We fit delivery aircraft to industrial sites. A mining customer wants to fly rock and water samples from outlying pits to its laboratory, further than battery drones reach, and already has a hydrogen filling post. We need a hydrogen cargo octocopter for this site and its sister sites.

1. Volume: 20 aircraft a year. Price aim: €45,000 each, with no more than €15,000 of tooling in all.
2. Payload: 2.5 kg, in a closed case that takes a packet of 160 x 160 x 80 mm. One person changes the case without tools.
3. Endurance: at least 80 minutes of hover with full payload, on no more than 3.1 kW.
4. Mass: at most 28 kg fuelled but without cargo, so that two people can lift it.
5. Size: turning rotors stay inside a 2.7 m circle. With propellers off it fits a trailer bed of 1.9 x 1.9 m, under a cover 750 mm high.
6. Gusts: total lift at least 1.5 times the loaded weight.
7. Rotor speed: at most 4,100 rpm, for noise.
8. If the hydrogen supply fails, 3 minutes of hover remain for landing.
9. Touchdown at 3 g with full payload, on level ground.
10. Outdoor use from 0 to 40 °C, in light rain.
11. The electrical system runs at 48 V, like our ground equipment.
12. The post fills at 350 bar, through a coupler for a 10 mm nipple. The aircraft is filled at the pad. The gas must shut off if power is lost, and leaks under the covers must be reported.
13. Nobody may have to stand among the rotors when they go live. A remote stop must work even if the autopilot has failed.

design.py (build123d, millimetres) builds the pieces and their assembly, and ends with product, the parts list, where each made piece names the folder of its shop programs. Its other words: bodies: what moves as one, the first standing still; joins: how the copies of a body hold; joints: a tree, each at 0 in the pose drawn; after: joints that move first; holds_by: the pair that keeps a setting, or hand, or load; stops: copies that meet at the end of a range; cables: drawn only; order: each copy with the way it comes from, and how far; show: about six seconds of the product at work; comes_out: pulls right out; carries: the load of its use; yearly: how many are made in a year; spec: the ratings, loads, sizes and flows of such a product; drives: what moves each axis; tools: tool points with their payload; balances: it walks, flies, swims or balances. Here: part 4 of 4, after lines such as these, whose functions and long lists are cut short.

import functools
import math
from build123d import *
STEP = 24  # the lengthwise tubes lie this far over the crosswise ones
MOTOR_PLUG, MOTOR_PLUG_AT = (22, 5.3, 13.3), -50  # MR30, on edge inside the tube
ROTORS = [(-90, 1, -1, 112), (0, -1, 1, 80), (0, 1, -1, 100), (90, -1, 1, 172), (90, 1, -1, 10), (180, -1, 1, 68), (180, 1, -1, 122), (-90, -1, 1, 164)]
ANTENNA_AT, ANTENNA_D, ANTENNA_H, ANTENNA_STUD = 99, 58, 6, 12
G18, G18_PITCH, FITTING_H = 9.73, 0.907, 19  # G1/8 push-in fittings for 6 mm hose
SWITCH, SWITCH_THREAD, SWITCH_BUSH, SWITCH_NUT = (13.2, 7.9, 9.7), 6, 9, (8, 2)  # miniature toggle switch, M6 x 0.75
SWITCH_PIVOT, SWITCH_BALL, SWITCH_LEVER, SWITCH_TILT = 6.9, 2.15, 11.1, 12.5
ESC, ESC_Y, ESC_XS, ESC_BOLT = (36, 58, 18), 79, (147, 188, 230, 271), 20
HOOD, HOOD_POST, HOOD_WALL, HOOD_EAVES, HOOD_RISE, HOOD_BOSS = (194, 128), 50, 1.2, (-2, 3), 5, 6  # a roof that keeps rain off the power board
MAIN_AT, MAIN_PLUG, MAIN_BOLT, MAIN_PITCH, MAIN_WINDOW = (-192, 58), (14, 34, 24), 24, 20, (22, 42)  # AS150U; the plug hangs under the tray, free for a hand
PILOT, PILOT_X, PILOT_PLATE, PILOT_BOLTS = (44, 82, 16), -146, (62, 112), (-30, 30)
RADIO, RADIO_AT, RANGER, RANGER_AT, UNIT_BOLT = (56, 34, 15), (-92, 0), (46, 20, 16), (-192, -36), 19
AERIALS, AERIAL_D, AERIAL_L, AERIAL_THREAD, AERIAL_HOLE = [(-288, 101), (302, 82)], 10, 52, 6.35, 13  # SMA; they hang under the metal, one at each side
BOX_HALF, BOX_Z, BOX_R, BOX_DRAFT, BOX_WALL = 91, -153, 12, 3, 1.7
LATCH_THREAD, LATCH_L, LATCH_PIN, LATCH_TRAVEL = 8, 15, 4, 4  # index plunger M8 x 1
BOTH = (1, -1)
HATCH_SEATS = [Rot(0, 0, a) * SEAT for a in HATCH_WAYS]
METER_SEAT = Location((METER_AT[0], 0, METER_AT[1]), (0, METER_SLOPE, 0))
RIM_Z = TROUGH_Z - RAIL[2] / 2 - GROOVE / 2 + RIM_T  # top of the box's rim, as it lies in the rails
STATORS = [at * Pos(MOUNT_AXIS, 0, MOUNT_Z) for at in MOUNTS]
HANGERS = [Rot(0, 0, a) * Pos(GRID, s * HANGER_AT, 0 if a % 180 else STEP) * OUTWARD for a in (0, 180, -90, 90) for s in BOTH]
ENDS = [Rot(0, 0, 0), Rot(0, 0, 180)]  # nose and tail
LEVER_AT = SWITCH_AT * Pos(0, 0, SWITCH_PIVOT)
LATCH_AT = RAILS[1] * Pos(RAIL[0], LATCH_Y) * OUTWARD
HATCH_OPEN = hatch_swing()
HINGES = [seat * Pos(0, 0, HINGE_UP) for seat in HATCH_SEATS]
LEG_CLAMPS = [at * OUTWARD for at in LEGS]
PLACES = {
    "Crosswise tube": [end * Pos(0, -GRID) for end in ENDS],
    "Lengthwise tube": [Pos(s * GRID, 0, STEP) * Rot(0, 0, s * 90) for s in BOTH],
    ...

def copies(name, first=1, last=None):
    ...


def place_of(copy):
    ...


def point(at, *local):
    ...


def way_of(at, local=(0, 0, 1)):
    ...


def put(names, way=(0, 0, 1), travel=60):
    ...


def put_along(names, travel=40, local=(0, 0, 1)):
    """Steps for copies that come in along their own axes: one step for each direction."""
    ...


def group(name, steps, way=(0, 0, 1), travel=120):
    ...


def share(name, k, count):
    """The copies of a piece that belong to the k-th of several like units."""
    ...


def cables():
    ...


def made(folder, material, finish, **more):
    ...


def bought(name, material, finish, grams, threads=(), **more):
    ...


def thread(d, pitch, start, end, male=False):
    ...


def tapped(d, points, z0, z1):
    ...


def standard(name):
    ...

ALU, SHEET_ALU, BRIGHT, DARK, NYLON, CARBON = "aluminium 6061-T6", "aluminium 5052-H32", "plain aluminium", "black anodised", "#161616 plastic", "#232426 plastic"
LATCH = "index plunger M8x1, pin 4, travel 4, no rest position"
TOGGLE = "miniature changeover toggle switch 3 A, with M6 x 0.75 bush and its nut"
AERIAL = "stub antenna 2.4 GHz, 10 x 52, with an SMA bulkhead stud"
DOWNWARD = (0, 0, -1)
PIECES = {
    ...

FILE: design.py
    "Buffer screw, thread lock": standard("ISO7380 M4x6"),
    "Lamp bracket": made("lamp_bracket", "PA12", NYLON),
    "Leak sensor": bought("hydrogen leak sensor 5 V, 0 to 4 %", "PBT", "grey plastic", 14),
    "Bracket screw, thread lock": standard("ISO7380 M3x8"),
    "Lamp board": made("lamp_board", "FR4", "blue"),
    "Lamp screw": {"bought": "TAPPING 2.2x6.5"},
    "Arming switch": bought(TOGGLE, "brass and thermoset plastic", "nickel plated", 2.9, [thread(SWITCH_THREAD, 0.75, (0, 0, 0.5), (0, 0, SWITCH_BUSH), True)]),
    "Arming lever": bought(TOGGLE, "brass", "chrome", 0.9),
    "Arming switch nut": bought(TOGGLE, "brass", "nickel plated", 0.5, [thread(SWITCH_THREAD, 0.75, (0, 0, 0), (0, 0, SWITCH_NUT[1]))]),
    "Power board": made("power_board", "FR4", "green"),
    "Board screw, thread lock": standard("ISO7380 M3x6"),
    "Hood post, thread lock": bought("male-female hexagon standoff M3 x 50 + 6, 5.5 across flats, aluminium", "aluminium", BRIGHT, 3.5,
                                     [thread(3, 0.5, (0, 0, 0), (0, 0, -6), True), *tapped(3, [(0, 0)], HOOD_POST, HOOD_POST - 8)]),
    "Board hood": made("board_hood", "PA12", NYLON),
    "Hood screw, thread lock": standard("ISO4762 M3x12"),
    "XT60 plug": bought("XT60 board socket with its plug, 60 A", "brass and nylon", "#e8b80c plastic", 7),
    "XT90 plug": bought("XT90 board socket with its plug, 90 A", "brass and nylon", "#e8b80c plastic", 15),
    "Signal plug": bought("JST XH header with its plug, 2 poles, 3 A", "nylon", "white plastic", 0.5),
    "Feed plug": bought("Micro-Fit header with its latching plug, 2 poles, 5 A", "nylon", "black plastic", 1.2),
    "Arming plug": bought("Micro-Fit header with its latching plug, 3 poles, 5 A", "nylon", "black plastic", 1.6),
    "Stop plug": bought("Micro-Fit header with its latching plug, 6 poles, 5 A", "nylon", "black plastic", 2.8),
    "Radio supply": bought("board-mounted converter, 18 to 75 V in, 12 V 5 W out, short-circuit proof, 32 x 20 x 10", "potted plastic", "black plastic", 17),
    "Speed controller": bought("three-phase speed controller 12S 40 A, 60 A peak, potted, isolated CAN, regenerative braking off", "aluminium", DARK, 58, tapped(3, [(0, s * ESC_BOLT) for s in BOTH], 0, 6)),
    "Unit screw, thread lock": standard("ISO7380 M3x6"),
    "Battery tray": made("battery_tray", "PA12", NYLON),
    "Battery": bought("lithium polymer battery 12S 44.4 V 5 Ah 45 C, with balancing protection board, thermistor and CAN", "lithium polymer", "#2b3f73 plastic", 1440),
    "Battery strap": bought("hook-and-loop strap 20 x 380", "nylon webbing", "black fabric", 6.5, flexible=True),
    "Battery thumb screw, nylon patch": bought("knurled thumb screw M4 x 16, with collar, head 16 x 9.5", "stainless steel 303", "stainless steel", 9, [thread(4, 0.7, (0, 0, 0), (0, 0, -16), True)]),
    "Battery fuse": bought("covered holder with a bolt-down MIDI fuse 58 V 100 A", "nylon and copper", "black plastic", 38, tapped(3, [(s * UNIT_BOLT, 0) for s in BOTH], 0, 6)),
    "Main socket": bought("AS150U anti-spark panel socket, 150 A peak, with four signal pins", "brass and nylon", "black plastic", 22, tapped(3, [(0, s * MAIN_BOLT) for s in BOTH], 0, 6)),
    "Battery plug": bought("AS150U anti-spark cable plug, 150 A peak, with four signal pins", "brass and nylon", "black plastic", 16),
    "Avionics supply": bought("potted step-down module, 30 to 60 V in, 5 V 3 A and 12 V 3 A out, short-circuit proof", "aluminium", DARK, 26, tapped(3, [(s * UNIT_BOLT, 0) for s in BOTH], 0, 6)),
    "Cable comb": made("cable_comb", "PA12", NYLON),
    "Comb screw": {"bought": "TAPPING 2.2x6.5"},
    "Controller damper": bought("hollow damping ball 12 x 12 for 6 mm holes, 30 Shore A, 0.5 N/mm", "silicone", "#3a7bd5 plastic", 0.7, flexible=True),
    "Controller plate": made("controller_plate", SHEET_ALU, BRIGHT),
    "Flight controller": bought("flight controller 5 V 4 W with three inertial units, barometer, CAN, two supply inputs and fused 12 V outputs", "aluminium", "#d9701a paint", 75, tapped(3, [(0, y) for y in PILOT_BOLTS], 0, 6)),
    "Controller screw, thread lock": standard("ISO7380 M3x6"),
    "Radio": bought("control and telemetry radio 2.4 GHz, 12 V 3 W, with two antenna sockets and start and stop relays", "aluminium", "black plastic", 48, tapped(3, [(s * UNIT_BOLT, 0) for s in BOTH], 0, 6)),
    "Radio antenna": bought(AERIAL, "brass and TPU", "black plastic", 7, [thread(AERIAL_THREAD, 0.706, (0, 0, 0), (0, 0, 8), True)]),
    "Radio antenna nut, thread lock": bought("SMA panel nut 1/4-36", "brass", "nickel plated", 0.4, [thread(AERIAL_THREAD, 0.706, (0, 0, 0), (0, 0, 2))]),
    "Rangefinder": bought("laser rangefinder 5 V 0.5 W, 40 m", "PBT", "black plastic", 16, tapped(3, [(s * UNIT_BOLT, 0) for s in BOTH], 0, 6)),
    "Shell": made("shell", "ASA", "#f1f0ea plastic"),
    "Collar trim": bought("edge trim 6 x 4 for 1.6 mm sheet, 1030 long", "TPE", "#f1f0ea plastic", 16, flexible=True),
    "Hinge lug": made("hinge_lug", "PA12", NYLON),
    "Hinge pin": standard("ISO2338 2x40"),
    "Hatch": made("hatch", "PA12", NYLON),
    "Hatch magnet": bought("neodymium block magnet 25 x 5 x 2, N35", "neodymium", "nickel", 1.9),
    "Shell magnet": bought("neodymium block magnet 25 x 5 x 2, N35", "neodymium", "nickel", 1.9),
    "Satellite antenna": bought("satellite receiver and compass puck 58 mm, 5 V, M12 x 1 stud", "ASA", "#1d2024 plastic", 28, [thread(ANTENNA_STUD, 1, (0, 0, 0), (0, 0, -11), True)]),
    "Antenna nut, locked with silicone": standard("ISO4035 M12x1"),
    "Meter housing": made("meter_housing", "PA12", "#24282b plastic"),
    "Meter display": bought("LCD voltmeter module 8 to 70 V, two wires", "glass and ABS", "#cfd2c4 plastic", 7),
    "Fitting screw": {"bought": "TAPPING 2.2x6.5"},
    "Tray": made("tray", "ASA", "#f1f0ea plastic"),
    "Hose grommet": bought("rubber grommet for a 10 mm hole, 10 x 7, 1.5 mm panel", "rubber", "black rubber", 0.68, flexible=True),
    "Tray cushion": made("tray_cushion", "foam", "dark grey foam"),
    "Tray washer": bought("large washer ISO7093 M3, 9 x 0.8, stainless", "stainless steel", "stainless steel", 0.35),
    "Tray screw, nylon patch": standard("ISO7380 M3x6"),
    "Flange screw": standard("ISO7380 M3x8"),
    "Flange nut": standard("ISO10511 M3"),
    "Cargo rail": made("cargo_rail", "acetal (POM)", "black plastic"),
    "Rail screw, nylon patch": standard("ISO7380 M4x30"),
    "Latch body": bought(LATCH, "zinc steel", "zinc steel", 6, [thread(LATCH_THREAD, 1, (0, 0, -1), (0, 0, -LATCH_L), True)]),
    "Latch plunger": bought(LATCH, "steel pin with a PA6 knob", "black", 6),
    "Cargo box": made("cargo_box", "ASA", "#b3121a plastic"),
    "Cargo lid": made("cargo_lid", "ASA", "#b3121a plastic"),
}

HATCH_NAMES = ["nose hatch", "side hatch", "tail hatch"]
ROTOR_NUMBERS = range(1, len(ROTORS) + 1)
RATED_NM, PEAK_NM, TOP_RPM = 1.2, 1.8, 4100  # hovering takes 1 N m at 3060 rpm


def propeller_of(k):
    return f"{'Clockwise' if k % 2 else 'Anticlockwise'} propeller-{(k + 1) // 2}"


def tube_of(at):
    """The tube on whose axis a place lies."""
    x, y, z = at.position
    return f"Lengthwise tube-{1 if x > 0 else 2}" if z > STEP / 2 else f"Crosswise tube-{1 if y < 0 else 2}"


def pairs(first, second, how):
    return [[a, b, how] for a, b in zip(first, second * len(first) if len(second) == 1 else second)]


BOARD_PLUGS = copies("XT60 plug") + copies("Feed plug") + copies("Signal plug", 1, 2) + ["XT90 plug-1", "Arming plug-1", "Stop plug-1"]

def joins():
    out = [[c, tube_of(place_of(c)), "clamp"] for name in ("Wide strap", "Narrow strap", "Mount strap") for c in copies(name)]
    out += [[c, tube_of(place_of(c)), "glue"] for c in copies("Tube plug")]
    out += pairs(copies("Dowel"), copies("Crossing saddle") + copies("Motor mount") + copies("Leg saddle") + copies("Hanger saddle"), "glue")
    out += pairs(copies("Tray standoff", 1, 4) + copies("Board standoff") + copies("Clinch nut"), ["Deck-1"], "press")
    out += pairs(copies("Cradle insert"), ["Cradle-1"], "press") + pairs(copies("Tank pad"), ["Cradle-1"], "glue")
    for k in (1, 2):
        out += pairs(share("Tray standoff", k + 2, 2), [f"Stack pan-{k}"], "press") + [[f"Duct gasket-{k}", f"Duct-{k}", "glue"]]
        out += pairs(share("Duct insert", k, 4) + share("Duct insert", k + 2, 4), [f"Duct-{k}"], "press")
        out += pairs(share("Exhaust seal", k, 2) + share("Tray cushion", k + 2, 2), [f"Stack pan-{k}"], "glue")
        out += [[f"Battery strap-{k}", other, "tie"] for other in ("Battery-1", "Battery tray-1")]
    out += pairs(copies("Tray cushion", 1, 4), ["Deck-1"], "glue")
    # Of each plug only the socket is soldered, and the half on the cable pulls out of it
    out += pairs(BOARD_PLUGS + ["Radio supply-1"], ["Power board-1"], "solder")
    out += pairs(copies("Hinge pin"), copies("Hinge lug"), "glue") + pairs(copies("Hatch magnet"), copies("Hatch"), "glue") + [["Shell-1", c, "glue"] for c in copies("Shell magnet")]
    out += [["Battery plug-1", "Main socket-1", "press"], ["Fill cap-1", "Tank valve-1", "press"], ["Collar trim-1", "Shell-1", "clamp"], ["Leak sensor-3", "Shell-1", "glue"]]
    return out + [["Signal plug-3", "Lamp board-1", "solder"], ["Meter display-1", "Meter housing-1", "glue"], ["Cargo lid-1", "Cargo box-1", "rests"]]


def order():
    # The grid and its legs
    steps = put(copies("Crosswise tube"))
    for k in range(1, 5):
        steps += group(f"crossing {k}", put([f"Crossing saddle-{k}"]) + put([f"Dowel-{k}"], travel=25), travel=40)
    steps += put_along(copies("Narrow strap", 1, 8)) + put(copies("Lengthwise tube")) + put_along(copies("Wide strap", 1, 4)) + put_along(copies("Crossing screw, thread lock"))
    steps += put_along(copies("Wide strap", 5, 8))
    for k in range(1, 5):
        steps += group(f"leg saddle {k}", put([f"Leg saddle-{k}"]) + put_along([f"Dowel-{k + 12}"], 20, DOWNWARD), way_of(LEG_CLAMPS[k - 1], DOWNWARD), 40)
        leg = put([f"Leg-{k}"]) + put_along([f"Foot-{k}"], 50, DOWNWARD) + put_along(share("Foot screw", k, 2)) + put_along(share("Foot nut", k, 2))
        steps += group(f"leg {k}", leg, way_of(LEG_CLAMPS[k - 1], DOWNWARD), 40)
    steps += put_along(copies("Leg screw")) + put_along(copies("Leg nut"))
    # Each motor's plug is mated outside the tube and tucked in through the slot; the grommets follow, then the motor on its mount
    for name in copies("Motor plug"):
        steps.append({"put": [name], "path": [[-MOTOR_PLUG_AT * v for v in way_of(place_of(name), (1, 0, 0))], [0, 0, 30]]})
    steps += put(copies("Tube grommet") + copies("Motor grommet"), travel=15) + put_along(copies("Tube plug"))
    for k in ROTOR_NUMBERS:
        motor = [f"Motor {part}-{k}" for part in ("base", "stator core", "windings", "bell", "magnets", "shaft")] + share("Motor bearing", k, 2)
        steps += group(f"drive {k}", put([f"Motor mount-{k}"]) + put([f"Dowel-{k + 4}"], travel=20) + put(motor) + put_along(share("Motor screw, thread lock", k, 4)), travel=40)
    steps += put_along(copies("Mount strap")) + put_along(copies("Mount screw, thread lock"))
    # The hangers are clamped to the tubes; deck and pans are joined on the bench and raised between them as one
    for k, at in enumerate(HANGERS, 1):
        steps += group(f"hanger {k}", put([f"Hanger saddle-{k}"]) + put_along([f"Dowel-{k + 16}"], 20, DOWNWARD), way_of(at, DOWNWARD), 40)
    steps += put_along(copies("Narrow strap", 9)) + put_along(copies("Hanger screw, thread lock"))
    deck = put(["Deck-1"]) + put_along(copies("Tray standoff", 1, 4) + copies("Board standoff"), local=DOWNWARD) + put_along(copies("Clinch nut"))
    deck += put(copies("Corner angle")) + put(copies("Tank bearer"), DOWNWARD) + put_along(copies("Deck rivet"), 15)
    deck += put(copies("Tray cushion", 1, 4), DOWNWARD, 15) + put(copies("Rail spacer"), DOWNWARD) + put_along(copies("Spacer screw, thread lock"))
    for k in (1, 2):
        pan = put([f"Stack pan-{k}"]) + put(share("Tray standoff", k + 2, 2)) + put_along(share("Tray cushion", k + 2, 2) + share("Exhaust seal", k, 2), 20)
        deck += group(f"pan {k}", pan, way_of(ENDS[k - 1], (0, -1, 0)), 40)
    steps += group("deck", deck + put_along(copies("Pan screw, thread lock")), DOWNWARD) + put_along(copies("Wall screw, thread lock"), 20)
    # Electrics
    steps += put(copies("Cable comb")) + put_along(copies("Comb screw")) + put(["Relief union-1"]) + put_along(["Union nut, thread lock-1"])
    steps += put(copies("Radio antenna"), DOWNWARD) + put(copies("Radio antenna nut, thread lock"))
    steps += put(copies("Speed controller") + copies("Avionics supply") + ["Radio-1", "Rangefinder-1", "Battery fuse-1", "Main socket-1"]) + put_along(copies("Unit screw, thread lock"))
    steps += group("power board", put(["Power board-1"]) + put(BOARD_PLUGS + ["Radio supply-1"])) + put_along(copies("Board screw, thread lock") + copies("Hood post, thread lock"))
    steps += put(["Board hood-1"]) + put(copies("Hood screw, thread lock")) + put(copies("Controller damper"), travel=20)
    steps += group("autopilot", put(["Controller plate-1"]) + put(["Flight controller-1"]) + put_along(copies("Controller screw, thread lock")))
    # Fuel cells
    for k in (1, 2):
        module = put([f"Duct-{k}"]) + put_along(share("Duct insert", k, 4) + share("Duct insert", k + 2, 4)) + put([f"Duct gasket-{k}"])
        module += put([f"Fuel cell {part}-{k}" for part in ("stack", "frame", "controller")]) + put_along(share("Fuel cell screw, thread lock", k, 2) + share("Duct screw, thread lock", k, 4))
        module += put([f"Fan frame-{k}", f"Fan impeller-{k}"], DOWNWARD) + put_along(share("Fan screw, thread lock", k, 4)) + put(share("Stack buffer", k, 4), DOWNWARD)
        steps += group(f"fuel cell {k}", module)
    steps += put_along(copies("Buffer screw, thread lock")) + put(["Lamp bracket-1", *copies("Leak sensor", 1, 2)]) + put_along(copies("Bracket screw, thread lock"))
    steps += put(["Arming switch-1", "Arming lever-1", "Arming switch nut-1"], travel=25)
    steps += group("lamp", put(["Lamp board-1"]) + put(["Signal plug-3"]), travel=30) + put_along(copies("Lamp screw"))
    # Tank
    tank = put(["Cradle-1"]) + put_along(copies("Cradle insert")) + put_along(copies("Tank pad")) + put([f"Tank {part}-1" for part in ("winding", "liner", "boss", "pole")])
    tank += put(["Neck nut, thread lock-1"], DOWNWARD) + [{**put(["Tank valve-1"], DOWNWARD, 30)[0], "lead": 1.5, "at": point(Location())}]
    tank += [{**put_along(["Regulator-1"], 15)[0], "lead": 1, "at": point(PLACES["Regulator"][0])}] + put_along(copies("Hose fitting"), 15) + put(["Fill cap-1"], DOWNWARD, 20)
    steps += group("tank", tank, travel=200) + put_along(copies("Cradle screw, thread lock"))
    # Covers, cargo rails and propellers
    shell = put(["Shell-1"]) + put(["Collar trim-1"], travel=15) + put_along(copies("Hinge lug") + copies("Shell magnet") + ["Satellite antenna-1", "Leak sensor-3"], 20) + put_along(["Antenna nut, locked with silicone-1"], 20)
    shell += group("meter", put(["Meter housing-1"]) + put_along(["Meter display-1"], 25, DOWNWARD), way_of(METER_SEAT), 30) + put_along(copies("Fitting screw"), 20)
    steps += group("shell", shell, travel=380)
    for k in (1, 2, 3):
        steps += group(f"hatch {k}", put([f"Hatch-{k}"]) + put_along([f"Hatch magnet-{k}"], 10, DOWNWARD), (0, 0, 1) if k == 1 else way_of(HATCH_SEATS[k - 1]), 40)
    steps += put_along(copies("Hinge pin"), 60) + group("tray", put(["Tray-1"]) + put(copies("Hose grommet"), travel=15), DOWNWARD)
    steps += put_along(copies("Tray washer")) + put_along(copies("Tray screw, nylon patch") + copies("Flange screw")) + put_along(copies("Flange nut"))
    steps += put(copies("Cargo rail"), DOWNWARD) + put_along(copies("Rail screw, nylon patch")) + group("cargo", put(["Cargo box-1"]) + put(["Cargo lid-1"]), (0, -1, 0), 250)
    steps += put_along(["Latch body-1", "Latch plunger-1"], 30)
    # The battery goes in from below, as before every flight
    pack = put(["Battery tray-1"]) + put(["Battery-1"]) + [{"put": copies("Battery strap"), "in_place": "threaded"}]
    steps += group("battery", pack, DOWNWARD, 80) + put_along(copies("Battery thumb screw, nylon patch"), 25) + put(["Battery plug-1"], DOWNWARD, 25)
    return steps + put([propeller_of(k) for k in ROTOR_NUMBERS]) + put(copies("Propeller plate")) + put_along(copies("Propeller screw, thread lock"))


def spin(turns):
    return {f"rotor {k}": 360 * turns * hand for k, (_, _, hand, _) in zip(ROTOR_NUMBERS, ROTORS)}


product = {
    "name": "Hydrogen cargo octocopter drone",
    "yearly": 20,
    "balances": True,
    "pieces": PIECES,
    "bodies": {
        "frame": [],
        **{f"rotor {k}": [f"Motor bell-{k}", f"Motor magnets-{k}", f"Motor shaft-{k}", propeller_of(k), f"Propeller plate-{k}", *share("Propeller screw, thread lock", k, 4)] for k in ROTOR_NUMBERS},
        **{name: [f"Hatch-{k}", f"Hatch magnet-{k}"] for k, name in enumerate(HATCH_NAMES, 1)},
        "arming": ["Arming lever-1"],
        "latch": ["Latch plunger-1"],
        "cargo": ["Cargo box-1", "Cargo lid-1"],
    },
    "joins": joins(),
    "joints": [
        *({"name": f"rotor {k}", "type": "hinge", "on": "frame", "moves": f"rotor {k}", "at": point(at), "axis": [0, 0, 1]} for k, at in enumerate(STATORS, 1)),
        *({"name": name, "type": "hinge", "on": "frame", "moves": name, "at": point(at), "axis": way_of(at, (0, 1, 0)), "range": [0, HATCH_OPEN] if name == "nose hatch" else [-HATCH_OPEN, 0],
           "holds_by": "hand"} for name, at in zip(HATCH_NAMES, HINGES)),
        {"name": "arming", "type": "hinge", "on": "frame", "moves": "arming", "at": point(LEVER_AT), "axis": way_of(LEVER_AT, (0, 1, 0)), "range": [0, 2 * SWITCH_TILT],
         "holds_by": ["Arming switch-1", "Arming lever-1"]},
        {"name": "latch", "type": "slide", "on": "frame", "moves": "latch", "at": point(LATCH_AT), "axis": way_of(LATCH_AT), "range": [0, LATCH_TRAVEL]},
        {"name": "cargo", "type": "slide", "on": "frame", "moves": "cargo", "at": point(Pos(0, 0, RIM_Z)), "axis": [0, -1, 0], "range": [0, 240], "comes_out": True, "after": {"latch": LATCH_TRAVEL}},
    ],
    "stops": [
        *({"joint": name, "at": at, "between": [f"Hatch-{k}", other]} for k, name in enumerate(HATCH_NAMES, 1)
          for at, other in (((0, "Tank winding-1"), (HATCH_OPEN, "Shell-1")) if k == 1 else ((-HATCH_OPEN, "Tank winding-1"), (0, "Shell-1")))),
        {"joint": "cargo", "at": 0, "between": ["Cargo box-1", "Cargo rail-1"]},
    ],
    "drives": [{"joint": f"rotor {k}", "by": [f"Motor stator core-{k}", f"Motor magnets-{k}"], "rated": RATED_NM, "peak": PEAK_NM, "speed": TOP_RPM * 6} for k in ROTOR_NUMBERS],
    "tools": [{"on": "Cargo box-1", "at": point(Pos(0, 0, BOX_Z + BOX_WALL)), "payload_kg": 2.5}],
    "carries": [{"on": ["Cargo box-1"], "newtons": 25}],
    # Rails:
    #   48 V bus: two fuel cells (36 A each, 10 AWG, XT60) and the 12S battery (100 A for seconds, 8 AWG, 100 A fuse, XT90) meet on the power board; 66 A in hover, 170 A at peak.
    #   The battery gives through an ideal diode, and is charged only through a 3 A limiter beside it, to 4 V a cell; it reports its cells and its temperature over CAN.
    #   Its plug hangs under the tray, and also carries the tank solenoid's current in a loop: pulled, it takes off the battery and shuts the tank, and the fuel cells stop.
    #   Drive rail: the bus through a precharge resistor, then four MOSFETs. A latch on the board holds them; it wakes up off, and no lead carries its supply.
    #   The radio's start relay sets the latch while the arming switch is on, so the drives go live with the operator outside the rotors.
    #   The radio's stop relay or the arming switch resets it, without the flight controller, and it stays off until the next start.
    #   5 V and 12 V, 3 A each: two avionics supplies on fuses and feeds of their own; the flight controller runs on either, and hands them on to its units (2 A and 0.95 A).
    #   Radio: 12 V from its own converter on the power board, on a 250 mA fuse, through the stop plug; its cable to the flight controller carries data only.
    # Loads:
    #   Motors 1 to 8: a 40 A speed controller each (21 A at peak, 14 AWG, XT60), three PTFE wires of 16 AWG and an MR30 plug inside the tube, timed by back-EMF; orders come over two CAN chains.
    #   Fans, inlet and purge solenoids and one leak sensor: from the controller of their fuel cell, which starts from the 48 V bus and has CAN to the flight controller.
    #   Tank solenoid and pressure sensor, the leak sensor under the roof, satellite puck, radio and rangefinder: one cable each to the flight controller.
    #   Lamp and voltmeter: a pair from the bus each, on its own 250 mA fuse.
    # Hoses: regulator to each fuel cell at 0.6 bar; the purge hoses and the relief union end under the tray. The tank is filled, and shut by hand, from below with the box out.
    # Air: in through the three hatches, down through each stack, duct and fan, out through the slots of the tray. Rain runs off the board's hood and out of the tray's drains.
    "cables": cables(),
    "order": order(),
    "show": [
        {"move": {"latch": LATCH_TRAVEL}, "seconds": 0.2},
        {"move": {"cargo": 150}, "seconds": 0.6},
        {"move": {"cargo": 0}, "seconds": 0.6},
        {"move": {"latch": 0}, "seconds": 0.2},
        {"light": True, "seconds": 0.1},
        {"move": {"arming": 2 * SWITCH_TILT}, "seconds": 0.2},
        {"move": {"nose hatch": HATCH_OPEN}, "seconds": 0.6},
        {"move": spin(1), "seconds": 1.2},
        {"move": spin(8), "seconds": 2.6, "steady": True},
    ],
    # Hovering then takes 3.1 kW with fans and avionics, of the fuel cells' 3.5 kW. The run time is the least that the buffer battery must give alone; the tank gives about 100 minutes.
    # The flows are the two low-pressure branches; the regulator's inlet itself sees up to 350 bar
    "spec": {"grams": 22000, "volts": 48, "watts": 3100, "run_hours": 0.05, "rpm": TOP_RPM,
             "flows": [{"of": "hydrogen", "bar": 0.6, "in": point(PLACES["Regulator"][0]), "out": point(at, 0, 0, FITTING_H - 2), "bore": 2.5} for at in PLACES["Hose fitting"]]},
}
